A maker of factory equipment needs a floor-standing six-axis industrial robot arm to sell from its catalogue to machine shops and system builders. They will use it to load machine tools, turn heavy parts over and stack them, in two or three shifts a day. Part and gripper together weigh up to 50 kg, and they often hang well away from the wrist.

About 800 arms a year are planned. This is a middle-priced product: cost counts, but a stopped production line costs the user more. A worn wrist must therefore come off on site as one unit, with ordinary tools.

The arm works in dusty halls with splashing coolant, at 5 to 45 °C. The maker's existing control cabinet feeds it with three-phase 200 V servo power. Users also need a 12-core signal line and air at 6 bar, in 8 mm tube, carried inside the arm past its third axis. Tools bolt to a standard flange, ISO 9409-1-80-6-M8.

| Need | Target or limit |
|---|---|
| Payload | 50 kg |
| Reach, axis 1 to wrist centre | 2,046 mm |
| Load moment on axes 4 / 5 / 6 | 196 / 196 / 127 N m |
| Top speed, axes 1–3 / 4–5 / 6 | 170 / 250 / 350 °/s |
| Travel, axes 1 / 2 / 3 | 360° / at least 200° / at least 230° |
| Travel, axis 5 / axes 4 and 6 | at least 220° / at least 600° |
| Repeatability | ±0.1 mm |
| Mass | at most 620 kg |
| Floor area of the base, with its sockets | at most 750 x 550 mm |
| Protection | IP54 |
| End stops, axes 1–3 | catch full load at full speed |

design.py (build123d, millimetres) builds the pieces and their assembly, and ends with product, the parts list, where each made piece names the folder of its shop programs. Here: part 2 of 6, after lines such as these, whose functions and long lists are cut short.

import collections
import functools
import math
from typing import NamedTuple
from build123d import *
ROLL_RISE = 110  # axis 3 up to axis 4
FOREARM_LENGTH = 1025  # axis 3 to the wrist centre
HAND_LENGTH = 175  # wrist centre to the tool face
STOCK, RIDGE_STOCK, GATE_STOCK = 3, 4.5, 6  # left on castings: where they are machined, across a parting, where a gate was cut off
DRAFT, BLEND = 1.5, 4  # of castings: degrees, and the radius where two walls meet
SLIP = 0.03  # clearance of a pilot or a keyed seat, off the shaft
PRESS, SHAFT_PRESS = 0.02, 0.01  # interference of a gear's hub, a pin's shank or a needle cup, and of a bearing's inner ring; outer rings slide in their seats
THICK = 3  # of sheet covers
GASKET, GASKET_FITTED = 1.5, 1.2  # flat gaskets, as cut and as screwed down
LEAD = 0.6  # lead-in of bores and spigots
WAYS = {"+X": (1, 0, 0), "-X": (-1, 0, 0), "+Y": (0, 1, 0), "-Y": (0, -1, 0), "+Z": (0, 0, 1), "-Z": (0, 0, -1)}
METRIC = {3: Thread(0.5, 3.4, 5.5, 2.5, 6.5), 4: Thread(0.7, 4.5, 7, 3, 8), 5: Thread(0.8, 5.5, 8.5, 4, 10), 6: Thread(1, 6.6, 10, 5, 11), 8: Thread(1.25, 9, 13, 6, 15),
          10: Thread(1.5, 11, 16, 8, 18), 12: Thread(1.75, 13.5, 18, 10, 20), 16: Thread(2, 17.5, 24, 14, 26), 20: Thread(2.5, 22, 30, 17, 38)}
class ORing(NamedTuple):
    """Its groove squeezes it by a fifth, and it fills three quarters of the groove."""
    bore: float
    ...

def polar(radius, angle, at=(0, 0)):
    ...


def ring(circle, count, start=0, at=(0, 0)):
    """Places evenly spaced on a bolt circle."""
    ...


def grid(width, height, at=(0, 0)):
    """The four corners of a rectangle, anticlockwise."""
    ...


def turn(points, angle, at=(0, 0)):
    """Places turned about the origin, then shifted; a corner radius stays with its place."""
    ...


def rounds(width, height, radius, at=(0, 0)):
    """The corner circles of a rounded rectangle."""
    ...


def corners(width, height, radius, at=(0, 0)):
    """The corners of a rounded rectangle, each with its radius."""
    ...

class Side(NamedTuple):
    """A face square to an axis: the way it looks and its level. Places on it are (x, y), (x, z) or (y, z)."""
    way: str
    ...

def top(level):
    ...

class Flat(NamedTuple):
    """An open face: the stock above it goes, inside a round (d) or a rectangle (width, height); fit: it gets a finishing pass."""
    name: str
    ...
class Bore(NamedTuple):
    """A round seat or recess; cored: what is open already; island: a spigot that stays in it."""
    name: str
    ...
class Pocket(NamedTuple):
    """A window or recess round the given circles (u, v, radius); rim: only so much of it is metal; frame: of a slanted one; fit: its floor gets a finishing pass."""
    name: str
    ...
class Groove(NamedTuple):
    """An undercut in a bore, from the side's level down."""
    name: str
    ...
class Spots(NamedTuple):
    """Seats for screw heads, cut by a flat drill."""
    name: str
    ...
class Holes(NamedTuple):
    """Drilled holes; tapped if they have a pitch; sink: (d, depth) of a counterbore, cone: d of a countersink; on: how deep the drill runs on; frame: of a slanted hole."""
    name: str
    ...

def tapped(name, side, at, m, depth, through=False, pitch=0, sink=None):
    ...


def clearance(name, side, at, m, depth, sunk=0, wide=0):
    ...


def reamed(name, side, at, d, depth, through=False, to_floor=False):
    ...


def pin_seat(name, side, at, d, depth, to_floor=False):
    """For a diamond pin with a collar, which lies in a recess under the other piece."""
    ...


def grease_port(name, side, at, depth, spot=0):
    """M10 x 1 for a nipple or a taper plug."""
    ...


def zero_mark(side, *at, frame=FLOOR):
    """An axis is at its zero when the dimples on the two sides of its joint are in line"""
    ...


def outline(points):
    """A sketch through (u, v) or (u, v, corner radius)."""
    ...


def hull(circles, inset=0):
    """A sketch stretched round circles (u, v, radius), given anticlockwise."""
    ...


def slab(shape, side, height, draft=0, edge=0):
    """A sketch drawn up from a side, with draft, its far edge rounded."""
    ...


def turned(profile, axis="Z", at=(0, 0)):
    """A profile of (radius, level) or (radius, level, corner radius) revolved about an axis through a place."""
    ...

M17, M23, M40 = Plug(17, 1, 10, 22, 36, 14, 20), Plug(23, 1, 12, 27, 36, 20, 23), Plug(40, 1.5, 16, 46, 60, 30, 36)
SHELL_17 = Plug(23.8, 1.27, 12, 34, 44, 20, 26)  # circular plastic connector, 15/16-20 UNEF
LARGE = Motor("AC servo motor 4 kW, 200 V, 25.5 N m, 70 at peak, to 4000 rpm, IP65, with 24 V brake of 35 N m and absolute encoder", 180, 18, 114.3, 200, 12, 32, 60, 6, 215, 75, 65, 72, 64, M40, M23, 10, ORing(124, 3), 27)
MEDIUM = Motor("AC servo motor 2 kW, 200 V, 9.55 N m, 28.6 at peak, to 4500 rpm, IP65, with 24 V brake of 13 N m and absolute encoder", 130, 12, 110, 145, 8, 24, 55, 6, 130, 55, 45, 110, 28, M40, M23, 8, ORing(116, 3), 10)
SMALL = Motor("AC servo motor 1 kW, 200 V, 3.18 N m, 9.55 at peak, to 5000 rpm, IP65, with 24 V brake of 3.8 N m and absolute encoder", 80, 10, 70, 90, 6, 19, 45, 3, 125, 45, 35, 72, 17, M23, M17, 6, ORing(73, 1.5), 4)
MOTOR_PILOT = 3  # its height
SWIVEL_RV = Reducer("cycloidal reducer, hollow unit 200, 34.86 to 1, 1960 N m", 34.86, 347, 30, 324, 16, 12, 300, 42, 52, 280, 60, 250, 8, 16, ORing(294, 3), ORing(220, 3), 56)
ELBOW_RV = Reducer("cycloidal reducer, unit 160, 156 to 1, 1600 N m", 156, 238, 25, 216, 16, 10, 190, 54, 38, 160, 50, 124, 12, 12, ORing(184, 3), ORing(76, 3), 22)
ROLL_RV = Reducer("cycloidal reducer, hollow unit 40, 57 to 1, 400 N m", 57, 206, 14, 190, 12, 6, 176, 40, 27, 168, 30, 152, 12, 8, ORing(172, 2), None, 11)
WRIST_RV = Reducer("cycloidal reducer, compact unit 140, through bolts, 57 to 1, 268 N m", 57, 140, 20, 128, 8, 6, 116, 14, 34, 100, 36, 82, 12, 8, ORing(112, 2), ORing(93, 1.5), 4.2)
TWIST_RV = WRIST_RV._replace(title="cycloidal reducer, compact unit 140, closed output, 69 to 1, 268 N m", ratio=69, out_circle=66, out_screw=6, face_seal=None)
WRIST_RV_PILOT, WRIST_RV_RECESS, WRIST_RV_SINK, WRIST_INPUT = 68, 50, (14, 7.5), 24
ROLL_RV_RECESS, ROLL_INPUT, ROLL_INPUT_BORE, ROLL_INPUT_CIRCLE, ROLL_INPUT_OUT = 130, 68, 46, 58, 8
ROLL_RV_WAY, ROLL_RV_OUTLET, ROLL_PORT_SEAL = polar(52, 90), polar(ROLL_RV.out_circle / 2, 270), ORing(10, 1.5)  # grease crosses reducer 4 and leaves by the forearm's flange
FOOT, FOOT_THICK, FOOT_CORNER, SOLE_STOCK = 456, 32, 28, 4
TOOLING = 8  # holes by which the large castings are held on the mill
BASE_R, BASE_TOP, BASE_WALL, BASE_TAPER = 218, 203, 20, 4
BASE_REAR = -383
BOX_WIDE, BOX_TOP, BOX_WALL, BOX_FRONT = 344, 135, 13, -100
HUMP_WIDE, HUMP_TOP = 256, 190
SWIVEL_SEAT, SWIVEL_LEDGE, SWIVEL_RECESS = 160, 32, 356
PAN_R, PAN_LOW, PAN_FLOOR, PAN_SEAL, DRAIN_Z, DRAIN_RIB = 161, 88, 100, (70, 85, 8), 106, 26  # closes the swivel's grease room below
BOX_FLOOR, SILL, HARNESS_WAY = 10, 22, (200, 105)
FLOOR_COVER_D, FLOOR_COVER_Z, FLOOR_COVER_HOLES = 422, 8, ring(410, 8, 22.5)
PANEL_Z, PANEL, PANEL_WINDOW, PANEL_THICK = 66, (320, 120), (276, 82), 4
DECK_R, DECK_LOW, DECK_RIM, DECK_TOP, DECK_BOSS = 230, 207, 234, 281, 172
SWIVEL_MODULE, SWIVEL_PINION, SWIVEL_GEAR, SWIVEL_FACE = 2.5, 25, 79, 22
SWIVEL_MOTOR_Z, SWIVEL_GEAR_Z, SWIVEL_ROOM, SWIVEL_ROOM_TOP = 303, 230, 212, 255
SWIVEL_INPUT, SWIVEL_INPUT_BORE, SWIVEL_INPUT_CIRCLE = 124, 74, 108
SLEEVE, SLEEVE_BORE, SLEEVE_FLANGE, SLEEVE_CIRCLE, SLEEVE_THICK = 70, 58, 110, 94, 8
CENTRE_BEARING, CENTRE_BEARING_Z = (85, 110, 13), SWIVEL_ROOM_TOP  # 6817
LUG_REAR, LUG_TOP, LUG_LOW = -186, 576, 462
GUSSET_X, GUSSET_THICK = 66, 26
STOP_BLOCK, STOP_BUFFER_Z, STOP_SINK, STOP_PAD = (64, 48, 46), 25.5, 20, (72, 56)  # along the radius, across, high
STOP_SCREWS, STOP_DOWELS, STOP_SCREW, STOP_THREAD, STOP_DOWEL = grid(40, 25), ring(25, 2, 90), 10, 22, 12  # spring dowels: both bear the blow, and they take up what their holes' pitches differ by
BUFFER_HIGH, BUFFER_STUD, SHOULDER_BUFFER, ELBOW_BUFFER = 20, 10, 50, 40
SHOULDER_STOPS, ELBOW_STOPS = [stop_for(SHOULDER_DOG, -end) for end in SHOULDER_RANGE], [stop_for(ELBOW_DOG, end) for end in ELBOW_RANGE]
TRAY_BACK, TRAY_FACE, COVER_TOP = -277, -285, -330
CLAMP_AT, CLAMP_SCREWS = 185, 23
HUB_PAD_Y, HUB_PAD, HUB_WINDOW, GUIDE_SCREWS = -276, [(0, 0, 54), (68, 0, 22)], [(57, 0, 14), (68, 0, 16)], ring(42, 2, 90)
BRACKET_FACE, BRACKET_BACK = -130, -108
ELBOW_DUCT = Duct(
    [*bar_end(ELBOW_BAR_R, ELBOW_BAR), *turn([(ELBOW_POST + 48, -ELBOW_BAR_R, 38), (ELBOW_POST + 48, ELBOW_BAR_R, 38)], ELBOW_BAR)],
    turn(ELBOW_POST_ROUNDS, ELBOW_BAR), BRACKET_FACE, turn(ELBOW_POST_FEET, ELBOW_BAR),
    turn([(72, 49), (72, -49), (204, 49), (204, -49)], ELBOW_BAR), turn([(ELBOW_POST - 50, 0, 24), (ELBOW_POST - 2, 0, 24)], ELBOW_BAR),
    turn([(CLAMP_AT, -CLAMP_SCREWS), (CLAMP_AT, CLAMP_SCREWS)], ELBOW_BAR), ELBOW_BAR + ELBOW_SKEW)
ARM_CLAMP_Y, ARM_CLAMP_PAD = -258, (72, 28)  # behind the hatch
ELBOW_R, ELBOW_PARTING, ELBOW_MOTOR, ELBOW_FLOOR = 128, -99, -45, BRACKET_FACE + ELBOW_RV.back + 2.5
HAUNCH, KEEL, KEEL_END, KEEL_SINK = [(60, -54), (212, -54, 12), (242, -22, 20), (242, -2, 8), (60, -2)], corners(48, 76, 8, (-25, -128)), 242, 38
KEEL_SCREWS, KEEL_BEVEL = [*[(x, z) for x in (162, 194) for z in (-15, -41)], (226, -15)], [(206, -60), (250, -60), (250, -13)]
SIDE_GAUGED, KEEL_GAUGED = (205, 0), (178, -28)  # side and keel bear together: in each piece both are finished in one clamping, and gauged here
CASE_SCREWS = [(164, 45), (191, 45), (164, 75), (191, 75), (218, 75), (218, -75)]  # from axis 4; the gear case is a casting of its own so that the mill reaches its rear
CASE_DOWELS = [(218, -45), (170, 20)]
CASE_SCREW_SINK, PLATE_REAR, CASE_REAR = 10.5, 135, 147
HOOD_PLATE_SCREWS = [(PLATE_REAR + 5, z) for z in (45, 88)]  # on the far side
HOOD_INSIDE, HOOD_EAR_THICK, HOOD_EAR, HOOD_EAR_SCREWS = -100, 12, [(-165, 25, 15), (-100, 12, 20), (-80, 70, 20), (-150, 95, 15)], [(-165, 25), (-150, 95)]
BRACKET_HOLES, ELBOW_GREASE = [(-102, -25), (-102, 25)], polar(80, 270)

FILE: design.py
ELBOW_CUTS = [
    Flat("outer face", Side("-Y", BRACKET_FACE), (384, 366), (57, 49)),
    Bore("reducer 3 seat", Side("-Y", BRACKET_FACE), ELBOW_RV.body, ELBOW_RV.back + 2, cored=ELBOW_RV.body - 2 * STOCK, fit=True),
    tapped("reducer 3 screws", Side("-Y", BRACKET_FACE), ELBOW_RV.case_holes(), ELBOW_RV.screw, 23),
    clearance("gear case screws", Side("-Y", BRACKET_FACE), turn(CASE_SCREWS, 0, (0, ROLL_RISE)), 10, BRACKET_BACK - BRACKET_FACE, CASE_SCREW_SINK),
    tapped("duct screws", Side("-Y", BRACKET_FACE), ELBOW_DUCT.feet, 8, 16),
    clearance("keel screws", Side("+Y", ELBOW_MOTOR), KEEL_SCREWS, 12, ELBOW_MOTOR - BRACKET_FACE - KEEL_SINK + 1),
    Spots("seats of the keel screws", Side("-Y", BRACKET_FACE), KEEL_SCREWS, METRIC[12].sink, KEEL_SINK),
    *[cut for stop in ELBOW_STOPS for cut in stop.holes(Side("-Y", BRACKET_FACE), through=True)],
    *[Bore("hood seat", Side("-Y", HOOD_INSIDE - STOCK), 26, STOCK, at) for at in HOOD_EAR_SCREWS],
    tapped("hood screws", Side("-Y", HOOD_INSIDE), HOOD_EAR_SCREWS, 5, 14, through=True),
    Flat("motor 3 face", Side("+Y", ELBOW_MOTOR), 2 * ELBOW_R + 4, stock=GATE_STOCK, hole=MEDIUM.pilot - 2 * STOCK),
    Flat("keel seat", Side("+Y", ELBOW_MOTOR), (140, 60), KEEL_GAUGED, fit=True),
    Bore("motor 3 pilot", Side("-Y", ELBOW_FLOOR), MEDIUM.pilot, ELBOW_MOTOR - ELBOW_FLOOR - LEAD / 2, cored=MEDIUM.pilot - 2 * STOCK, fit=True),
    Bore("mouth of the motor 3 pilot", Side("+Y", ELBOW_MOTOR), MEDIUM.pilot + 2 * LEAD, LEAD, cored=MEDIUM.pilot - 2 * STOCK - 2),
    tapped("motor 3 screws", Side("+Y", ELBOW_MOTOR), MEDIUM.holes(), MEDIUM.screw, 20),
    tapped("plug bracket screws", Side("+Y", ELBOW_MOTOR), BRACKET_HOLES, 6, 15),
    grease_port("elbow grease inlet", Side("+Y", ELBOW_MOTOR), ELBOW_GREASE, ELBOW_MOTOR - BRACKET_FACE - ELBOW_RV.back),
    Pocket("gear case seat", Side("+Y", ELBOW_PARTING), [(145, 24, 12), (250, 24, 12), (250, 232, 12), (130, 232, 12)], ELBOW_PARTING - BRACKET_BACK, fit=True),
    Pocket("room for the hood", Side("+Y", ELBOW_PARTING), rounds(150, 100, 12, (85, 181)), ELBOW_PARTING - BRACKET_BACK),
    reamed("gear case dowels", Side("+Y", BRACKET_BACK), turn(CASE_DOWELS, 0, (0, ROLL_RISE)), 8, 12),
]

# ---------------------------------------------------------------- gear case, motor plate and hood, along axis 4
ROLL_SEAT, STOOL_LENGTH = 247, 60
DRIVE_MODULE, DRIVE_PINION, DRIVE_GEAR, DRIVE_FACE, DRIVE_ACROSS = 2, 32, 60, 14, 42  # a pinion passes through its motor's pilot hole
DRIVE_APART = DRIVE_MODULE * (DRIVE_PINION + DRIVE_GEAR) / 2
BEND_ANGLE = math.degrees(math.acos(DRIVE_ACROSS / DRIVE_APART))
ROLL_ANGLE = 180 - BEND_ANGLE
ROLL_MOTOR, BEND_MOTOR = polar(DRIVE_APART, ROLL_ANGLE), polar(DRIVE_APART, BEND_ANGLE)
BEND_GEAR_X, ROLL_GEAR_X, PINION_HUB = 152, 169, 32
PINION_X = PLATE_REAR + SMALL.shoulder
PINION_LENGTH = ROLL_GEAR_X + DRIVE_FACE - PINION_X
CASE_R = (107, 104)  # at the rear and at the front
CASE_ROWS = [(CASE_REAR - STOCK, 106, 80, 107, 27), (196, 104.5, 80, 107, 25.5), (224, 103, 62, 84, 36), (ROLL_SEAT + STOCK - 1, 84, 32, 42, 49)]  # x, radius, corner y, z and radius
CASE_LOBE, CASE_LOBE_END = 37, 196
CASE_LUGS, CASE_LUGS_R, CASE_LUGS_X, CASE_LUG_THICK = (0, 180, 240, 300), 73, 187, 12  # inside, for the screws that hold it on the mill
PLATE_EDGE = [(0, 0, 100), (80, 107, 20), (-80, 107, 20)]
PLATE_SCREWS = [polar(93, angle) for angle in (10, 170, 215, 250, 290, 325)] + [(89, 114), (-89, 114)]
PLATE_DOWELS, PLATE_GREASE = [polar(93, 192), polar(93, 348)], [(0, -70), (68, 0)]
TWIST_SHAFT, TWIST_SEAL = 12, (12, 22, 7)

CASE_CUTS = [
    Flat("rear face", Side("-X", CASE_REAR), (230, 316), (0, -20)),
    tapped("plate screws", Side("-X", CASE_REAR), PLATE_SCREWS, 6, 15),
    reamed("plate dowel", Side("-X", CASE_REAR), PLATE_DOWELS[:1], 6, 10),
    pin_seat("plate pin", Side("-X", CASE_REAR), PLATE_DOWELS[1:], 6, 10),
    Flat("reducer 4 face", Side("+X", ROLL_SEAT), 226, stock=GATE_STOCK, hole=ROLL_RV.body - 2 * STOCK),
    Bore("reducer 4 seat", Side("+X", ROLL_SEAT), ROLL_RV.body, ROLL_RV.back + 2, cored=ROLL_RV.body - 2 * STOCK, fit=True),
    tapped("reducer 4 screws", Side("+X", ROLL_SEAT), ROLL_RV.case_holes(), ROLL_RV.screw, 18),
    Flat("side face", Side("-Y", BRACKET_BACK), (110, 190), (193, 0), 5, fit=True),
    tapped("bracket screws", Side("-Y", BRACKET_BACK), CASE_SCREWS, 10, 21),
    reamed("bracket dowel", Side("-Y", BRACKET_BACK), CASE_DOWELS[:1], 8, 10),
    pin_seat("bracket pin", Side("-Y", BRACKET_BACK), CASE_DOWELS[1:], 8, 11),
    Pocket("keel face", Side("-Y", ELBOW_MOTOR - STOCK - 1), rounds(120, 86, 11, (193, -143)), STOCK + 1, fit=True),
    tapped("keel screws", Side("-Y", ELBOW_MOTOR), turn(KEEL_SCREWS, 0, (0, -ROLL_RISE)), 12, 26),
]
CASE_JIG = [Holes("lugs", Side("-X", CASE_LUGS_X), [polar(CASE_LUGS_R, angle) for angle in CASE_LUGS], TOOLING, CASE_LUG_THICK, through=True),
            zero_mark(top(CASE_R[1] + 0.5), (ROLL_SEAT - 4, 0))]
PLATE_THICK = CASE_REAR - PLATE_REAR
PLATE_CUTS = [
    *[Bore("motor pilot", Side("-X", PLATE_REAR), SMALL.pilot, PLATE_THICK + 0.3, at, fit=True) for at in (ROLL_MOTOR, BEND_MOTOR)],
    Bore("stool pilot", Side("-X", PLATE_REAR), SMALL.pilot, MOTOR_PILOT + 1, fit=True),
    Bore("seal seat", Side("-X", PLATE_REAR + MOTOR_PILOT + 1), TWIST_SEAL[1], PLATE_THICK - MOTOR_PILOT - 0.7, fit=True),
]
PLATE_JIG = [
    tapped("motor screws", Side("-X", PLATE_REAR), [p for at in (ROLL_MOTOR, BEND_MOTOR, (0, 0)) for p in SMALL.holes(at)], SMALL.screw, PLATE_THICK, through=True),
    clearance("case screws", Side("-X", PLATE_REAR), PLATE_SCREWS, 6, PLATE_THICK),
    reamed("dowels", Side("-X", PLATE_REAR), PLATE_DOWELS, 6, PLATE_THICK, through=True),
    *[grease_port("grease", Side("-X", PLATE_REAR), at, PLATE_THICK) for at in PLATE_GREASE],
]
PLATE_EDGE_JIG = [tapped("hood screws", Side("+Y", -HOOD_INSIDE), HOOD_PLATE_SCREWS, 5, 14)]
COUPLING, COUPLING_X, COUPLING_LENGTH, COUPLING_HUB = 40, 94, 44, 16
COUPLING_SCREWS = [(-13, 9), (-13, COUPLING_LENGTH - 9)]  # across and along it
STOOL_BORE, STOOL_KEYHOLE = 48, 8  # a key reaches the coupling's screws through it
STOOL_JIG = [Holes("key holes", Side("+X", SMALL.square / 2), [(across, PLATE_REAR - COUPLING_X - along) for across, along in COUPLING_SCREWS], STOOL_KEYHOLE, SMALL.square / 2 - 15, through=True)]
STOOL_CUTS = [Bore("motor pilot", top(STOOL_LENGTH), SMALL.pilot, MOTOR_PILOT + 1, fit=True),
              Bore("room for the coupling", top(STOOL_LENGTH - MOTOR_PILOT - 1), STOOL_BORE, STOOL_LENGTH),
              clearance("motor screws", top(STOOL_LENGTH), SMALL.holes(), SMALL.screw, STOOL_LENGTH + MOTOR_PILOT),
              Bore("spigot", Side("-Z", -MOTOR_PILOT), 1.5 * SMALL.square, MOTOR_PILOT, island=SMALL.pilot - SLIP, fit=True)]

HOOD_HALF, HOOD_WALL, HOOD_EDGE, HOOD_TOP, HOOD_LOW, HOOD_FRONT, HOOD_OPEN = 105, 5, 16, 136, -124, CASE_REAR - 1, -137
HOOD_SIDE = [(HOOD_FRONT + 60, HOOD_LOW), (HOOD_FRONT + 60, HOOD_TOP), (-198, HOOD_TOP, 30), (-280, 62, 30), (-274, -98, 26), (-205, HOOD_LOW, 40)]
OUTLET, OUTLET_AT, OUTLET_Z = (64, 130), (-158, 0), HOOD_TOP + 3
OUTLET_HOLES = grid(50, 116, OUTLET_AT)
HOOD_SCREWS = turn(HOOD_EAR_SCREWS, 0, (0, -ROLL_RISE))
HOOD_SPOT = 1  # depth of the spot faces under their heads
HOOD_CUTS = [clearance("rear screws", Side("-Y", -HOOD_HALF), HOOD_SCREWS, 5, HOOD_WALL, HOOD_SPOT), clearance("front screws", Side("+Y", HOOD_HALF), HOOD_PLATE_SCREWS, 5, HOOD_WALL, HOOD_SPOT)]
HOOD_JIG = [tapped("outlet plate screws", top(OUTLET_Z), OUTLET_HOLES, 4, OUTLET_Z - HOOD_TOP + HOOD_WALL + 2, through=True)]

# ---------------------------------------------------------------- forearm, along axis 4
NECK_END = -95  # from the wrist centre
FOREARM_ROOT, FOREARM_END = ROLL_SEAT + ROLL_RV.face, FOREARM_LENGTH + NECK_END
FOREARM_FLANGE, FOREARM_FLANGE_THICK, FOREARM_WALL, FOREARM_LIP, FOREARM_BORE, FOREARM_PILOT = 172, 16, 6.5, 24, 38, 3.5
FOREARM_ROWS = [(300, 68), (355, 68), (410, 66.5), (510, 57.5), (590, 51.5), (720, 46.5), (800, 43.3), (865, 40.7), (FOREARM_END - 10, 40)]  # x, radius
FOREARM_BAND = (70, 355, 415)  # radius, from, to; it is cored out, so that the wall stays even
# The wrist comes off as a unit: it sits on the forearm's spigot, and four screws hold it from outside. They lean outward on milled seats, so that a straight nutrunner clears the forearm
NECK_FLANGE, NECK_FLANGE_THICK, NECK_BLOCK, NECK_DOWEL = (88, 92, 10), 18, 28, [polar(39.5, 90)]
NECK_SCREWS, NECK_LEAN, NECK_GRIP = grid(66, 70), 8, 16.5
NECK_SEAT = Pocket("seat of a wrist screw", Side("+Y", 14), [(-NECK_GRIP - 8.5, across, 8.5) for across in (-32, 32)], 23)  # a step across a corner of the flange
NECK_SPIGOT, NECK_RING, NECK_RING_X = 66, ORing(62, 2), FOREARM_END + 12
NECK_BEARING, NECK_BEARING_X, SPIGOT_TIP = (30, 47, 9), FOREARM_END + 20, FOREARM_END + 32.5  # 6906
NECK_SEAL, NECK_SEAL_X = (32, 42, 7), NECK_BEARING_X - 10  # on a shoulder behind the bearing, its lip toward the wrist's grease
# DIN 471, DIN 472, and snap rings SW and SB: thickness, groove, slot, lug, back
CIRCLIPS = {12: (1, 11.4, 1.1, 0, 2.4), 24: (1.2, 24.8, 1.3, 0, 2.2), 28: (1.5, 26.6, 1.6, 4.7, 3.2), 42: (1.75, 44.5, 1.85, 5.9, 4.1), 47: (1.5, 48.2, 1.7, 0, 2.9), 72: (1.5, 73.2, 1.7, 0, 3.5)}


def neck_screws(joint):
    """A frame for each screw, where it crosses the joint at that x; its tip points along +x."""
    return [Rot(math.degrees(math.atan2(z, y)), 0, 0) * Location((joint, math.hypot(y, z), 0), (0, 0, -NECK_LEAN)) for y, z in NECK_SCREWS]


def clip_seat(way, level, bore, at=(0, 0)):
    """The groove for a bore's circlip that bears at the level."""
    _, floor, slot, *_ = CIRCLIPS[bore]
    return Groove("circlip groove", Side(way, level + slot), floor, slot, bore, at)


NECK_GROOVE = clip_seat("+X", NECK_BEARING_X + NECK_BEARING[2], NECK_BEARING[1])
RAIL_FROM, RAIL_TO, RAIL_TABS, RAIL_TAB, RAIL_Z, RAIL_SCREWS = 572, 846, (591, 708, 825), (18, 34), 55, [(620, 0), (796, 0)]

NECK_SEATS = [NECK_SEAT._replace(frame=frame) for frame in neck_screws(FOREARM_END)]
FOREARM_JIG = [
    clearance("reducer screws", Side("-X", FOREARM_ROOT), ROLL_RV.out_holes(), ROLL_RV.out_screw, FOREARM_FLANGE_THICK),
    reamed("reducer dowel", Side("-X", FOREARM_ROOT), ROLL_RV.dowel(), 6, FOREARM_FLANGE_THICK, through=True),
    *[clearance("wrist screw", Side("+X", 1), [(0, 0)], 10, NECK_GRIP + 2)._replace(frame=frame) for frame in neck_screws(FOREARM_END)],
    Holes("roll grease outlet", Side("+X", FOREARM_ROOT + FOREARM_FLANGE_THICK), [ROLL_RV_OUTLET], 10, 10, 1, on=FOREARM_FLANGE_THICK + 1),
    pin_seat("wrist dowel", Side("+X", FOREARM_END), NECK_DOWEL, 6, 9, to_floor=True),
    zero_mark(top(FOREARM_FLANGE / 2), (FOREARM_ROOT + 5, 0)),
    tapped("rail screws", top(RAIL_Z), RAIL_SCREWS, 5, 19, through=True),
]

# ---------------------------------------------------------------- wrist: housing about the wrist centre, body along the hand
class Mitre(NamedTuple):
    """A stock mitre gear, pressed on its shaft over a key; levels are measured from the apex."""
    module: float
    teeth: int
    face: float
    hub: float
    floor: float
    back: float
    recess: float
    bore: float

    @property
    def middle(self):
        return (self.floor + self.back) / 2


TUBE_MITRE, BEND_MITRE, TWIST_MITRE = Mitre(2, 30, 11, 44, 42, 62, 36, 30), Mitre(2, 30, 11, 40, 27, 43, 38, 19), Mitre(1.5, 24, 8.5, 24, 14, 29, 21, 12)
HEAD_R, HEAD_HALF, HEAD_ROOM, HEAD_ROOM_END, NECK_R, SPIGOT, SPIGOT_END = 50, 44, 65, 30, 42, 55, 76
CROSS_MODULE, CROSS_TEETH, CROSS_FACE, CROSS_GEAR_Y, CROSS_BORE = 2, 43, 14, 78, 17
LAY = CROSS_MODULE * CROSS_TEETH  # the lay shaft, from axis 5
CROSS_BEARING, CROSS_BEARING_Y, CROSS_COLLAR, CROSS_WAY = (20, 42, 12), (35, 60), 25, 39.5  # 6004
CHEEK_BEARING, CHEEK_BEARING_Y = (SPIGOT, 72, 9), 62  # 6811
CHEEK_SEAL, CHEEK_SEAL_Y, CHEEK_CLIP_Y = (SPIGOT, 68, 8), 50, CHEEK_BEARING_Y + CHEEK_BEARING[2]
WEAR_WALL, WEAR_LENGTH, WEAR_PRESS = 0.28, 10, 0.09  # hard sleeves for the lip seals to run on
CROSS_CLIP_Y = CROSS_BEARING_Y[1] + CROSS_BEARING[2]
CHEEK_IN = -HEAD_HALF - WRIST_RV.face  # the bend reducer's seat: its sealed output bears on the wrist housing, its back lies in the cheek
CHEEK_OUT, CHEEK_LEG_OUT, CHEEK_DISH_FLOOR, CHEEK_R, CHEEK_LEG, CHEEK_DISH = -106, -104, -103, 82, (124, 120), 100
CHEEK_HUB, CHEEK_RIB, CHEEK_RIBS, CHEEK_RIB_ANGLE = 28, 14, 3, 30  # ribs part the dish into pockets
TWIST_SEAT = HAND_LENGTH - 13 - TWIST_RV.face
BODY_R, TUNNEL_R, TUNNEL_END, BODY_IN, BODY_BOSS, GEARBOX_R, GEARBOX_ROOM, GEARBOX_BACK, GEARBOX_FLOOR, GEARBOX_FACE = 71, 26, -28, 46, 44, 54, 46, 72, 77, 99
LEG, LEG_SCREWS, LEG_DOWELS, LEG_SINK = (76, 124, 59), [*grid(24, 74, (100, 0)), *ring(26, 2, 90, (88, 0))], ring(100, 2, 90, (100, 0)), 10  # from x, to x, half its height
GEARBOX_SCREWS = [polar(50, angle) for angle in (90, 150, 210, 270)] + [polar(50, angle, (LAY, 0)) for angle in (270, 330, 30, 90)] + ring(100, 2, 90, (LAY / 2, 0))  # close enough to press the gasket all round
BODY_GREASE, CHEEK_GREASE = (LAY, 28), (6, 24)  # grease goes in at the cheek and through the bend reducer and the gears; when it shows at the body's plug, that is shut and it goes on through the twist reducer
# Twelve screws hold the bend's peak torque by friction, and four spring pins bear it on their own; two more key the twist reducer's case
# Each reducer is screwed into its seat on the bench, the pin holes are drilled through its flange into the casting, and the two stay a pair
CHEEK_SCREWS, CHEEK_SINK = [at for k, at in enumerate(ring(WRIST_RV.circle, 16)) if k % 4], 7
CHEEK_PINS, TWIST_PINS, CASE_PIN = ring(WRIST_RV.circle, 4), ring(TWIST_RV.circle, 2, 90), (6, 24)
BEND_BOLTS = [at for at in WRIST_RV.out_holes() if at[0] > -HEAD_ROOM / 2]  # none where the neck's bore passes


def cross_seats(level, at):
    """Two bearings and their circlip, for the cross shaft or the lay shaft."""
    return [Bore("bearing seat", Side("+Y", level), CROSS_BEARING[1], level - CROSS_BEARING_Y[0], at, fit=True), clip_seat("+Y", CROSS_CLIP_Y, CROSS_BEARING[1], at)]


HEAD_CUTS = [
    Flat("neck face", Side("-X", NECK_END), (NECK_FLANGE[0] + 8, NECK_FLANGE[1] + 8), stock=5),
    Bore("seat of the forearm", Side("-X", NECK_END), NECK_SPIGOT, SPIGOT_TIP - FOREARM_END + 2.5, cored=HEAD_ROOM - 2 * STOCK, fit=True),
    Bore("room for the tube's mitre", Side("-X", SPIGOT_TIP - FOREARM_LENGTH + 2.5), HEAD_ROOM, FOREARM_LENGTH - SPIGOT_TIP - 21.5, cored=HEAD_ROOM - 2 * STOCK),
    reamed("forearm dowel", Side("-X", NECK_END), NECK_DOWEL, 6, 9),
    Flat("reducer face", Side("-Y", -HEAD_HALF), 2 * HEAD_R + 6, stock=5),
    Bore("reducer pilot", Side("-Y", -HEAD_HALF), WRIST_RV_PILOT, MOTOR_PILOT + 1, cored=HEAD_ROOM - 2 * STOCK, fit=True),
    Bore("mitre room", Side("-Y", MOTOR_PILOT + 1 - HEAD_HALF), HEAD_ROOM, HEAD_HALF + HEAD_ROOM_END - MOTOR_PILOT - 1),
    tapped("reducer screws", Side("-Y", -HEAD_HALF), BEND_BOLTS, WRIST_RV.out_screw, 15),
    reamed("reducer dowel", Side("-Y", -HEAD_HALF), WRIST_RV.dowel(), 6, 9),
    Flat("spigot end", Side("+Y", SPIGOT_END), SPIGOT + 12, stock=5),
    Bore("spigot", Side("+Y", SPIGOT_END), SPIGOT + 34, SPIGOT_END - HEAD_HALF - 1, island=SPIGOT + SHAFT_PRESS, fit=True),
    *cross_seats(SPIGOT_END, (0, 0)),
    Bore("way for the gear", Side("+Y", CROSS_BEARING_Y[0]), CROSS_WAY, CROSS_BEARING_Y[0] - HEAD_ROOM_END + 1),
]
HEAD_JIG = [*[tapped("forearm screw", Side("-X", -1), [(0, 0)], 10, 22)._replace(frame=frame) for frame in neck_screws(NECK_END)], zero_mark(top(HEAD_R), (0, HEAD_HALF - 10))]
BODY_CUTS = [
    Flat("cover face", Side("+Y", GEARBOX_FACE), (LAY + 2 * GEARBOX_R + 6, 2 * GEARBOX_R + 6), (LAY / 2, 0), 5),
    Pocket("gear room", Side("+Y", GEARBOX_FACE), [(0, 0, GEARBOX_ROOM), (LAY, 0, GEARBOX_ROOM)], GEARBOX_FACE - GEARBOX_FLOOR),
    Bore("bend bearing seat", Side("+Y", GEARBOX_FLOOR), CHEEK_BEARING[1], GEARBOX_FLOOR - CHEEK_BEARING_Y, fit=True),
    clip_seat("+Y", CHEEK_CLIP_Y, CHEEK_BEARING[1]),
    Bore("seal seat", Side("+Y", CHEEK_BEARING_Y), CHEEK_SEAL[1], CHEEK_BEARING_Y - CHEEK_SEAL_Y, fit=True),
    Bore("way for the spigot", Side("+Y", CHEEK_SEAL_Y), SPIGOT + 6, CHEEK_SEAL_Y - BODY_IN + 1),
    *cross_seats(GEARBOX_FLOOR, (LAY, 0)),
    Bore("mitre room", Side("+Y", CROSS_BEARING_Y[0]), CROSS_WAY, CROSS_BEARING_Y[0] + 21, (LAY, 0)),
    tapped("cover screws", Side("+Y", GEARBOX_FACE), GEARBOX_SCREWS, 4, 10),
    Pocket("cheek seat", Side("-Y", CHEEK_IN - 5), rounds(64, 2 * LEG[2] + 16, 11, (100, 0)), 5),
    tapped("cheek screws", Side("-Y", CHEEK_IN), LEG_SCREWS, 10, 18),
    reamed("cheek dowel", Side("-Y", CHEEK_IN), LEG_DOWELS[:1], 8, 11),
    pin_seat("cheek pin", Side("-Y", CHEEK_IN), LEG_DOWELS[1:], 8, 11),
    Bore("reducer face", Side("+X", TWIST_SEAT + 5), 2 * BODY_R + 1, 5),
    Bore("reducer seat", Side("+X", TWIST_SEAT), WRIST_RV.body, WRIST_RV.back - 1, fit=True),
    Bore("room for the carrier", Side("+X", TWIST_SEAT - WRIST_RV.back + 1), WRIST_RV.output + 4, 2),
    Bore("way for the mitre", Side("+X", TWIST_SEAT - WRIST_RV.back - 1), CROSS_WAY + 1.5, 22),
    tapped("reducer screws", Side("+X", TWIST_SEAT), WRIST_RV.case_holes(), 6, 12),
]
BODY_PAIRED = [Holes("reducer pins", Side("+X", TWIST_SEAT), TWIST_PINS, CASE_PIN[0], CASE_PIN[1] / 2 + 1)]
BODY_JIG = [grease_port("grease outlet", top(TUNNEL_R), BODY_GREASE, TUNNEL_R - CROSS_WAY / 2 + 1), zero_mark(top(BODY_BOSS), (0, BODY_IN + 6))]
CHEEK_SEAT = Bore("reducer seat", Side("+Y", CHEEK_IN), WRIST_RV.body, WRIST_RV.back + 2, fit=True)
CHEEK_CUTS = [Flat("joint face", Side("+Y", CHEEK_IN), (CHEEK_R + CHEEK_LEG[0] + 8, 2 * CHEEK_R + 8), ((CHEEK_LEG[0] - CHEEK_R) / 2, 0)), CHEEK_SEAT]
CHEEK_JIG = [
    reamed("dowels", Side("+Y", CHEEK_IN), LEG_DOWELS, 8, CHEEK_IN - CHEEK_LEG_OUT, through=True),
    clearance("reducer screws", Side("+Y", CHEEK_IN), CHEEK_SCREWS, 6, CHEEK_IN - CHEEK_OUT),
    clearance("body screws", Side("+Y", CHEEK_IN), LEG_SCREWS, 10, CHEEK_IN - CHEEK_LEG_OUT),
    grease_port("grease inlet", Side("-Y", CHEEK_DISH_FLOOR), CHEEK_GREASE, CHEEK_IN - CHEEK_SEAT.depth - CHEEK_DISH_FLOOR + 1),
]
CHEEK_PAIRED = [Holes("reducer pins", Side("+Y", CHEEK_IN), CHEEK_PINS, CASE_PIN[0], CASE_PIN[1] / 2 + 1)]
CHEEK_SINKS = [Spots("seats of the reducer screws", Side("-Y", CHEEK_OUT), CHEEK_SCREWS, METRIC[6].sink, CHEEK_SINK), Spots("seats of the body screws", Side("-Y", CHEEK_LEG_OUT), LEG_SCREWS, METRIC[10].sink, LEG_SINK)]
TOOL_SEAT = TWIST_SEAT + WRIST_RV.face
TOOL_D, TOOL_THICK, TOOL_RECESS, TOOL_CIRCLE, TOOL_SINK = 100, HAND_LENGTH - TOOL_SEAT, (50, 6), 80, 7  # ISO 9409-1-80-6-M8
TOOL_DOWEL = [polar(44, 90)]
TOOL_CUTS = [tapped("tool screws", top(TOOL_THICK), ring(TOOL_CIRCLE, 6), 8, TOOL_THICK, through=True),
             reamed("tool pin", top(TOOL_THICK), [polar(TOOL_CIRCLE / 2, 30)], 8, 8),
             Holes("way to the grease outlet", top(TOOL_THICK - TOOL_RECESS[1]), [(0, 0)], 12, TOOL_THICK - TOOL_RECESS[1] + 3, through=True),
             reamed("reducer dowel", top(TOOL_THICK), TOOL_DOWEL, 5, TOOL_THICK, through=True),
             clearance("reducer screws", top(TOOL_THICK), TWIST_RV.out_holes(), 6, TOOL_THICK, TOOL_SINK)]
TOOL_JIG = [zero_mark(Side("+X", TOOL_D / 2), (0, TOOL_THICK - 4))]
GUARD_LENGTH, GUARD_SEAT = 22, 15
GUARD_CUTS = [clearance("screws", top(GUARD_LENGTH), WRIST_RV.case_holes(), 6, GUARD_LENGTH, GUARD_LENGTH - GUARD_SEAT), zero_mark(top(GUARD_LENGTH), (TOOL_D / 2 + 6, 0))]

# ---------------------------------------------------------------- shafts of the wrist
# Both are located at the wrist: the tube by a bearing in the forearm's nose, the twist shaft by one in the tube's nose. A spacer behind each mitre sets its mesh
TUBE, TUBE_BORE, TUBE_END, TUBE_BEARING, NOSE_BEARING, NEEDLES = 32, 15, 28, (30, 42, 7), (12, 24, 6), (12, 18, 12)  # 6806, 6901, HK1212
# Two more needle bearings lie in seats reamed deep into the tube's ends. They cut the twist shaft's free span to 540: it would whirl at 8800 rpm, and runs at 4025
INNER_NEEDLES, INNER_DEPTH, INNER_WAY, INNER_DRILL = (12, 16, 14), 160, 16.5, 15.8  # HK1214-2RS, held by its N6 seat as drawn cups are
SPACER, TUBE_SPACER, TWIST_SPACER, TWIST_SHIM, BEND_SHIM = 4, (30, 35), (12, 16), (12, 18), (19, 26)  # length; bore and outside
NOSE_BEARING_X = FOREARM_LENGTH - TWIST_MITRE.back - SPACER - NOSE_BEARING[2]
TUBE_REAR, TUBE_FRONT, TUBE_BEARING_X, TUBE_WEAR_X = BEND_GEAR_X - 4, NOSE_BEARING_X + NOSE_BEARING[2] + 3, ROLL_GEAR_X + 6, ROLL_SEAT + 16
NOSE_SEAL, NOSE_SEAL_X, NEEDLE_SEAT = (TWIST_SHAFT, 19, 5), NOSE_BEARING_X - 7, NEEDLES[2] + 0.5
TWIST_REAR, TWIST_FRONT = PLATE_REAR - STOOL_LENGTH + SMALL.shaft_length + 1, FOREARM_LENGTH - TWIST_MITRE.floor + 1
TUBE_FLOAT = 1.5  # as the forearm warms, the tube's rear bearing slides and the twist shaft's bellows coupling stretches
KEY_LENGTH = {12: 14, 17: 12, 19: 14, 28: 16, 30: 16}
CROSS_ENDS = (TWIST_MITRE.floor - 1, CROSS_GEAR_Y + CROSS_FACE - 0.5)
CROSS_KEYS = ((TWIST_MITRE.bore, TWIST_MITRE.middle), (CROSS_BORE, CROSS_GEAR_Y + CROSS_FACE / 2))  # diameter and level
TUBE_KEYS = ((TUBE_END, TUBE_BEARING_X - 2 - KEY_LENGTH[TUBE_END] / 2), (TUBE_MITRE.bore, FOREARM_LENGTH - TUBE_MITRE.middle))
TWIST_KEYS = ((TWIST_SHAFT, TWIST_REAR + 8), (TWIST_SHAFT, FOREARM_LENGTH - TWIST_MITRE.middle))

# ---------------------------------------------------------------- gears
class Gear(NamedTuple):
    """A spur gear on z = 0: its steps (diameter, level reached), the levels of its teeth, its bore and a recess (diameter, depth) under it."""
    module: float
    teeth: int
    steps: list
    start: float
    end: float
    bore: float
    recess: tuple = None
    keyed: bool = True
    holes: tuple = ()
    tooling: tuple = ()


def tips(module, teeth):
    return module * (teeth + 2)


def mate(angle, toward, teeth, other):
    """The angle of a tooth of the other gear, which lies toward the given way from one that has a tooth at this angle."""
    return toward + 180 + 180 / other - (angle - toward) * teeth / other

SWIVEL_RECESS_DEEP, CENTRE_SINK, ROLL_SINK, PINION_WASHER = 3, 8.5, 5.5, (40, 11, 4)
SWIVEL_PINION_LENGTH = SWIVEL_MOTOR_Z - LARGE.shoulder - SWIVEL_GEAR_Z
SWIVEL_PINION_SEAT = SWIVEL_MOTOR_Z - LARGE.shaft_length - 1 - SWIVEL_GEAR_Z
CENTRE_HOLES, ROLL_HOLES, SLEEVE_HOLES = ring(SWIVEL_INPUT_CIRCLE, 6, 30), ring(ROLL_INPUT_CIRCLE, 6, 30), ring(SLEEVE_CIRCLE, 6)
ROLL_HUB_END = ROLL_SEAT - ROLL_RV.back - ROLL_INPUT_OUT - ROLL_GEAR_X
PINION_TIPS, DRIVE_TIPS, BEND_TEETH_AT = tips(DRIVE_MODULE, DRIVE_PINION), tips(DRIVE_MODULE, DRIVE_GEAR), BEND_GEAR_X - PINION_X
CENTRE_GEAR = Gear(SWIVEL_MODULE, SWIVEL_GEAR, [(tips(SWIVEL_MODULE, SWIVEL_GEAR), SWIVEL_FACE), (92, CENTRE_BEARING_Z - SWIVEL_GEAR_Z), (CENTRE_BEARING[0] + SHAFT_PRESS, CENTRE_BEARING_Z + CENTRE_BEARING[2] - SWIVEL_GEAR_Z)],
                   0, SWIVEL_FACE, SWIVEL_INPUT_BORE, (SWIVEL_INPUT, SWIVEL_RECESS_DEEP), False, (clearance("screws", top(SWIVEL_FACE), CENTRE_HOLES, 8, SWIVEL_FACE - SWIVEL_RECESS_DEEP, CENTRE_SINK),),
                   (Holes("tooling", top(SWIVEL_FACE), ring(160, 2), TOOLING, SWIVEL_FACE, through=True),))
SWIVEL_PINION_GEAR = Gear(SWIVEL_MODULE, SWIVEL_PINION, [(tips(SWIVEL_MODULE, SWIVEL_PINION), SWIVEL_FACE), (50, SWIVEL_PINION_LENGTH)], 0, SWIVEL_FACE, LARGE.shaft, (PINION_WASHER[0] + 2, SWIVEL_PINION_SEAT))
ROLL_PINION_GEAR = Gear(DRIVE_MODULE, DRIVE_PINION, [(PINION_HUB, PINION_LENGTH - DRIVE_FACE), (PINION_TIPS, PINION_LENGTH)], PINION_LENGTH - DRIVE_FACE, PINION_LENGTH, SMALL.shaft)
BEND_PINION_GEAR = Gear(DRIVE_MODULE, DRIVE_PINION, [(PINION_HUB, BEND_TEETH_AT), (PINION_TIPS, BEND_TEETH_AT + DRIVE_FACE), (PINION_HUB, PINION_LENGTH)], BEND_TEETH_AT, BEND_TEETH_AT + DRIVE_FACE, SMALL.shaft)
ROLL_GEAR = Gear(DRIVE_MODULE, DRIVE_GEAR, [(DRIVE_TIPS, DRIVE_FACE), (ROLL_INPUT, ROLL_HUB_END), (ROLL_INPUT_BORE - SLIP, ROLL_HUB_END + 3)], 0, DRIVE_FACE, 38,
                 (TUBE_BEARING[1], TUBE_BEARING_X + TUBE_BEARING[2] + TUBE_FLOAT - ROLL_GEAR_X), False, (clearance("screws", Side("-Z", 0), ROLL_HOLES, 5, ROLL_HUB_END, ROLL_SINK),))
# The bend gear goes on at 130 C, so no force passes the tube's bearings; the cross gears slide on and their end screws clamp them. Each has two threads for a puller, stopped off in carburising
BEND_GEAR = Gear(DRIVE_MODULE, DRIVE_GEAR, [(DRIVE_TIPS, DRIVE_FACE), (40, TUBE_BEARING_X - 1 - BEND_GEAR_X)], 0, DRIVE_FACE, TUBE_END,
                 tooling=(tapped("puller", Side("-Z", 0), ring(70, 2, 90), 8, DRIVE_FACE, through=True),))
CROSS_GEAR = Gear(CROSS_MODULE, CROSS_TEETH, [(tips(CROSS_MODULE, CROSS_TEETH), CROSS_FACE)], 0, CROSS_FACE, CROSS_BORE,
                  tooling=(tapped("puller", top(CROSS_FACE), ring(50, 2, 90), 6, CROSS_FACE, through=True),))

# ---------------------------------------------------------------- small turned and milled pieces
SLEEVE_Z = SWIVEL_SEAT - SWIVEL_RV.back - SLEEVE_THICK
SLEEVE_TAIL = SLEEVE_Z - PAN_LOW + 2  # runs in the pan's seal
SLEEVE_RING, SLEEVE_RINGS_Z = ORing(65, 2.5), (132, 276)  # in the reducer's carrier and in the deck
SLEEVE_CUTS = [clearance("screws", Side("-Z", 0), SLEEVE_HOLES, 6, SLEEVE_THICK)]
BUSHING_BEAD = (59, 8.5, 12)  # of the bushing in its lower mouth: diameter, from, to
SLEEVE_GROOVE = Groove("bushing groove", top(BUSHING_BEAD[2] - SLEEVE_TAIL), BUSHING_BEAD[0] + 0.4, BUSHING_BEAD[2] - BUSHING_BEAD[1], SLEEVE_BORE)
STOP_CUTS = [clearance("screws", top(STOP_BLOCK[2]), STOP_SCREWS, STOP_SCREW, STOP_BLOCK[2], STOP_SINK),
             reamed("dowels", Side("-Z", 0), STOP_DOWELS, STOP_DOWEL, STOP_DOWEL + 1),
             zero_mark(top(STOP_BLOCK[2]), *ring(STOP_BLOCK[0] - 8, 2)),
             tapped("buffer", Side("+Y", STOP_BLOCK[1] / 2), [(0, STOP_BUFFER_Z)], BUFFER_STUD, 24)]

# ---------------------------------------------------------------- sheet pieces and what they carry
GEAR_COVER_THICK, POINTER_THICK, RAIL_THICK, BRACKET_THICK = 4, 2, 4, 5


class Housing(NamedTuple):
    """A rectangular connector's bulkhead housing."""
    at: tuple
    size: tuple
    cutout: tuple
    holes: tuple
    modules: list  # the places that each takes in the frame, its columns and rows of contacts, and their diameter


MODULE = (14.6, 33)
POWER_SOCKET = Housing((-82, 84), (140, 43, 29), (108, 35), (130, 32), [*[(1, 1, 2, 6)] * 3, (1, 1, 3, 4), (2, 4, 5, 2.5)])  # size 24B: motors 1 and 2, motor 3, wrist motors and brakes
SIGNAL_SOCKET = Housing((29.5, 84), (80, 43, 29), (48, 35), (70, 32), [(1, 3, 4, 1.6)] * 2)  # size 6B
USER_SOCKET, AIR_INLET, EARTH_STUD, BULKHEAD = (-114, 44), (-90, 44), (-36, 40), 16
LUG_THICK, LUG_LENGTH, LUG_BARREL, NUT_HIGH, STAR_THICK = 1, 26.5, 5.6, 5.2, 0.7  # ring terminal, nuts and toothed washer of the earth stud
SHELF_Z, SHELF_ROOT, SHELF_REACH, SHELF_CLAMPS = 29, (-20, 55), 95, (POWER_SOCKET.at[0], 25)  # the bracket behind the plate that the harness is clamped to
SHELF_SCREWS = [(-8, 50), (38, 50)]
LID_AT, LID, LID_WINDOW, LID_HOLES = (110, PANEL_Z), (80, 88), (60, 68), grid(70, 56)
BOARD, BOARD_THICK, BOARD_HOLES, BOARD_PLUG, STANDOFF = (50, 60), 1.6, grid(42, 52), (9.5, 24), (4.2, 10)
CELL_AT, CELL_PEGS = (-8, 26), [(-2, 23.25), (-14, -23.25)]  # Keystone 2460 holder for an AA cell
OUTLETS = [(0, -20), (0, 20)]  # air, signals
BLOCK, BLOCK_AT, BLOCK_BOSS, BLOCK_SCREWS, BLOCK_SINK = (72, 168, 26), (-212, 0), 10, [(0, -10), (0, 72)], 6
BRACKET_BEND = 22  # the plug bracket's bend, above axis 3
BLOCK_Z = BRACKET_BEND + 2 * BRACKET_THICK
RAIL_WIDE, RAIL_LIP = 28, 11
BUNG_THICK, BUNG_OVER = 8, 1.2  # the grommet of the turret's window is so much wider than its bore

# ---------------------------------------------------------------- the harness
class Strand(NamedTuple):
    """A cable or hose that leaves the base: its diameter, its place in the swivel's clamps, its run over the floor (y, z), and the level at which it turns over above them."""
    d: float
    lane: tuple
    run: tuple
    rise: float


class Clamp(NamedTuple):
    """A split clamp: its size, its screws' distance from the middle and their counterbores, and each line's place (across, high)."""
    size: tuple
    screws: float
    sink: float
    lines: dict


BEND_RADIUS = 3.1  # in diameters
LEAD_D, ENCODER_LEAD_D, BATTERY_D, EARTH_D, AIR_D, HOSE_D = 9, 6, 4, 4.5, 8, 12
# Each cable is of loose fine-stranded ETFE cores in a braided sleeve, made for 360 degrees of twist a metre and for flexing at ten core diameters
LINES = {"motor 1": Strand(12, (9.5, -9.5), (-46, 19), 687), "motor 2": Strand(12, (13, 4), (-32, 16), 660), "motor 3": Strand(9, (-13.5, -6), (21, 28), 650),
         "wrist motors": Strand(9, (-3, -4.5), (47, 28), 657), "encoder 1": Strand(7, (-1, 16), (55, 22), 670), "encoder 2": Strand(7, (7.5, 14), (52, 14), 644),
         "encoders": Strand(8, (-10, 12), (56, 32), 647), "user": Strand(8, (-5.5, -14.5), (5, 27), 647), "air": Strand(AIR_D, (-2.5, 6), (23, 18), 647)}
TRUNK_FALLS = {"motor 3": -28, "wrist motors": 3, "user": -38, "encoders": -7, "air": -22}  # y, where each comes down behind the turret's window
STAY_FALLS = {"motor 2": (46, 72), "encoder 2": (43, 53)}  # between motors 1 and 2
TRUNK = {"motor 3": (4.5, -5.5), "wrist motors": (4.5, 5.5), "user": (-4.5, -10), "encoders": (-4.5, 0), "air": (-4.5, 10)}  # to the right of its way, and toward the ducts' covers
BRACKET_LANES = {"user": 136, "motor 3": 149, "wrist motors": 159, "encoders": 151, "air": 162}  # from axis 3, in the bracket's window
HOOD_LANES = {"user": -47, "motor 3": -58, "wrist motors": -69, "encoders": -80.5, "air": -90}
DUCT_CLAMP_AXIS, ARM_CLAMP_AXIS, MAIN_ROW, USER_ROW = 23, 18, 42, USER_SOCKET[1] - SHELF_Z - BRACKET_THICK
DUCT_CLAMP = Clamp((16, 60, 39), CLAMP_SCREWS, 11, {name: (across, DUCT_CLAMP_AXIS + row) for name, (across, row) in TRUNK.items()})
ARM_CLAMP = Clamp((16, 60, 36), CLAMP_SCREWS, 8, {name: (across, ARM_CLAMP_AXIS - row) for name, (across, row) in TRUNK.items()})
POWER_CLAMP = Clamp((16, 100, 56), 44, 6, {"motor 1": (-28, MAIN_ROW), "motor 2": (-8, MAIN_ROW), "motor 3": (10, MAIN_ROW), "wrist motors": (26, MAIN_ROW),
                                          "user": (USER_SOCKET[0] - SHELF_CLAMPS[0], USER_ROW), "air": (AIR_INLET[0] - SHELF_CLAMPS[0], USER_ROW)})
SIGNAL_CLAMP = POWER_CLAMP._replace(size=(16, 60, 56), screws=CLAMP_SCREWS, lines={"encoders": (-12, MAIN_ROW), "encoder 2": (0, MAIN_ROW), "encoder 1": (12, MAIN_ROW)})
FLOOR_RUN, DECK_RUN, COVER_RUN, ARM_RUN, BRACKET_RUN, DRUM_RUN = -100, 365, TRAY_FACE - DUCT_CLAMP_AXIS, ARM_CLAMP_Y + ARM_CLAMP_AXIS, -150, 141
# At shoulder and elbow the trunk bends and is not twisted. It passes the hub's cover, which is fixed to the duct, beside the axis and is clamped on the guide in the plane of the lower arm.
# From there to the arm's clamp it lies as a greased slack loop, long enough for both ends of the range; the guide's cheeks keep it from kinking
HUB_LEG, HUB_VEER = 63, (120, 165)  # from the axis: where the trunk passes the cover, and where its two columns leave the line of the bar
SHOULDER_LOOP = [(33, 94, 66), (82, 165, 53), (121, 245, 90), (86, 330, 123)]  # x, z and heading
ELBOW_LOOP = [(73, 508, 63), (98, 587, 90), (27, 684, 147), (-40, 785, 91)]
GUIDE_REAR, GUIDE_LONG, GUIDE_HIGH, GUIDE_THROAT, GUIDE_R, GUIDE_TIP = 28, 45, 50, 19, 30, 4
GUIDE_WIDE, GUIDE_SEAT, GUIDE_ROOT = ARM_CLAMP.size[1], ARM_CLAMP_Y - HUB_PAD_Y - THICK, GUIDE_REAR - ARM_CLAMP.size[0]
GUIDE_CLAMP = ((GUIDE_ROOT + GUIDE_REAR) / 2, 0)
GUIDE_CLAMP_SCREWS = ring(2 * CLAMP_SCREWS, 2, 90, GUIDE_CLAMP)
GUIDE_CUTS = [tapped("guide screws", Side("-Z", 0), GUIDE_SCREWS, 6, 16), tapped("clamp screws", top(GUIDE_SEAT), GUIDE_CLAMP_SCREWS, 5, 10)]
FRONT_ROW, REAR_ROW = -192, -230  # on the plug block
TRUNK_SOCKETS, TRUNK_PLUGS = [(x, HOOD_LANES["wrist motors"]) for x in (FRONT_ROW, REAR_ROW)], (SHELL_17, M23)  # power, encoders
GLAND, GLAND_ACROSS, TWIST_GLANDS, ELBOW_GLAND_Y = 15, 22, [(REAR_ROW, 56), (REAR_ROW, -40)], 74
# At the swivel the lines twist in one straight run on the axis, from a clamp on the floor cover through the sleeve and a tube to a clamp over the turret's lug.
# Each steel clamp squeezes two slit rubber discs round them, and a third disc shuts the tube
# They are greased, and clamped at the swivel's zero with 4 mm of slack, which isn't drawn
BUSHING = (54, 68, 7, 14)  # bore, flange, its height, and the shank's
DECK_CLAMP_BORE, DECK_CLAMP_HIGH, DECK_CLAMP_WALL, DECK_CLAMP_HALF, DECK_CLAMP_GAP, DECK_CLAMP_EARS, DECK_BUNG = 42, 15, 6, 31, 2, (-27, 8), 45
DECK_CLAMP_FEET, DECK_CLAMP_SCREWS = ring(24, 2, 90, (-44, -72)), ring(52, 2, 0, (0, DECK_CLAMP_HIGH / 2))
PILLAR_FLATS, PILLAR_THREAD, PILLAR_STUD, LUG_PILLAR, FLOOR_PILLAR, FLOOR_CLAMP_TURN = 10, 14, 10, 30, 50, 90
FLOOR_CLAMP_Z, TOP_CLAMP_Z, FLOOR_CLAMP_FEET = FLOOR_COVER_Z - GASKET_FITTED + FLOOR_PILLAR, LUG_TOP + LUG_PILLAR, turn(DECK_CLAMP_FEET, FLOOR_CLAMP_TURN)
HARNESS_TUBE, HARNESS_TUBE_WALL, HARNESS_TUBE_LENGTH = 48, 2, 295
HARNESS_TUBE_Z = TOP_CLAMP_Z - 1 - HARNESS_TUBE_LENGTH
TUBE_FOOT, TUBE_FOOT_COLLAR, TUBE_FOOT_SEAT, TUBE_FOOT_MOUTH, GLUE_GAP = 55, (64, 4), 10, 1.5, 0.2  # its socket and its spigot are equally long
TUBE_FOOT_HIGH = HARNESS_TUBE_Z + TUBE_FOOT_SEAT - DECK_TOP
STAY_CLAMP = ARM_CLAMP._replace(lines={"motor 2": (-8, 18), "encoder 2": (11, 18)})  # halfway to motor 2, on a stay from the gusset
STAY_FACE, STAY_AT, STAY_FEET = Side("+X", GUSSET_X + GUSSET_THICK + BRACKET_THICK), (160, DECK_RUN + 8), [(0, 330), (26, 310)]


# ================================================================ castings
def evened(rows, count):
    """Rows at even heights, on curves that pass through the given ones and never overshoot them."""
    rates = [[(v - u) / (b[0] - a[0]) for u, v in zip(a, b)] for a, b in zip(rows, rows[1:])]
    slopes = [rates[0], *([2 * p * q / (p + q) if p * q > 0 else 0 for p, q in zip(a, b)] for a, b in zip(rates, rates[1:])), rates[-1]]
    for i in range(count):
        height = rows[0][0] + (rows[-1][0] - rows[0][0]) * i / (count - 1)
        k = max(k for k, row in enumerate(rows[:-1]) if row[0] <= height)
        step = rows[k + 1][0] - rows[k][0]
        t = (height - rows[k][0]) / step
        yield [(1 - t) ** 2 * ((1 + 2 * t) * a + t * step * p) + t * t * ((3 - 2 * t) * b + (t - 1) * step * q) for a, b, p, q in zip(rows[k], rows[k + 1], slopes[k], slopes[k + 1])]


def parted(shape, near, far):
    """A side view drawn out from y = near to far, drafted both ways from z = 0."""
    with BuildPart() as block:
        with BuildSketch(Plane.YZ):
            lean = 100 * math.tan(math.radians(DRAFT))
            Polygon((near, 0), (near + lean, -100), (far - lean, -100), (far, 0), (far - lean, 100), (near + lean, 100), align=None)
        extrude(amount=200, both=True)
        add(slab(shape, Side("+Y", near - 1), far - near + 2), mode=Mode.INTERSECT)
    return block.part


def ridge(*ends):
    """Draws ends of the piece that is being built back from the parting z = 0."""
    for end in ends:
        for way in (1, -1):
            split(bisect_by=Plane(end.point(), z_dir=Vector(WAYS[end.way]) + Vector(0, 0, way * math.tan(math.radians(DRAFT)))), keep=Keep.BOTTOM)


def collar(radius, start, end):
    """A round along x with draft on both ends."""
    with BuildPart() as part:
        add(turned([(0, start - 1), (radius, start - 1), (radius, end + 1), (0, end + 1)], "X"))
        ridge(Side("-X", start), Side("+X", end))
    return part.part


def disc(radius, at=(0, 0)):
    return Pos(*at) * Face(Wire.make_circle(radius))


@functools.cache
def base_outside():
    sole = top(-SOLE_STOCK)
    with BuildPart() as base:
        add(slab(outline(corners(FOOT, FOOT, FOOT_CORNER)), sole, FOOT_THICK + SOLE_STOCK, DRAFT, 4))
        for wide, rear, high in ((BOX_WIDE, BASE_REAR - 5, BOX_TOP), (HUMP_WIDE, BASE_REAR + 4, HUMP_TOP)):
            add(slab(outline(corners(BOX_FRONT - rear, wide, 14, ((BOX_FRONT + rear) / 2, 0))), sole, high + SOLE_STOCK, DRAFT, 8))
            fillet(base.edges(Select.NEW), BLEND + 1)
        add(turned([(0, sole.level), (BASE_R, sole.level), (BASE_R - BASE_TAPER, BASE_TOP + STOCK), (0, BASE_TOP + STOCK)]))
        fillet(base.edges(Select.NEW), BLEND + 1)
    return base.part


@functools.cache
def base_core():
    room, ledge, bore, rear = BASE_R - BASE_WALL, SWIVEL_SEAT - SWIVEL_LEDGE, SWIVEL_RV.body / 2 - STOCK, BASE_REAR + BOX_WALL
    recess, hole = SWIVEL_RECESS / 2 - STOCK, PAN_SEAL[0] / 2 - 1
    with BuildPart() as core:
        add(slab(outline(corners(-rear - 150, BOX_WIDE - 2 * BOX_WALL, 8, ((rear - 150) / 2, 0))), top(BOX_FLOOR), BOX_TOP - BOX_WALL - BOX_FLOOR, DRAFT / 2, 6))
        add(slab(outline(corners(-rear - 154, HUMP_WIDE - 2 * BOX_WALL - 6, 8, ((rear - 146) / 2, 0))), top(100), HUMP_TOP - BOX_WALL - 100, DRAFT, 6))
        add(turned([(0, -40), (BASE_R, -40), (BASE_R - BASE_TAPER, BASE_TOP), (0, BASE_TOP)]), mode=Mode.SUBTRACT)
        add(slab(outline(corners(100, HARNESS_WAY[0], 8, (-BASE_R, 0))), top(SILL), HARNESS_WAY[1] - SILL, DRAFT, 12))
        add(slab(hull(rounds(*PANEL_WINDOW, 12, (0, PANEL_Z))), Side("+X", BASE_REAR - 12), BOX_WALL + 20))
        add(turned([(0, -30), (room, -30), (room - 4, ledge, 10), (PAN_R, ledge, 2), (PAN_R - 1, PAN_LOW, 6), (hole, PAN_LOW), (hole, PAN_FLOOR), (bore, PAN_FLOOR, 2), (bore, SWIVEL_SEAT + STOCK),
                    (recess, SWIVEL_SEAT + STOCK, 4), (recess, BASE_TOP + STOCK), (recess - 2, BASE_TOP + 30), (0, BASE_TOP + 30)]))
        add(slab(hull([(0, DRAIN_Z, DRAIN_RIB / 2), (0, ledge, DRAIN_RIB / 2)]), Side("+Y", PAN_R - 5), BASE_R - PAN_R), mode=Mode.SUBTRACT)
    return core.part
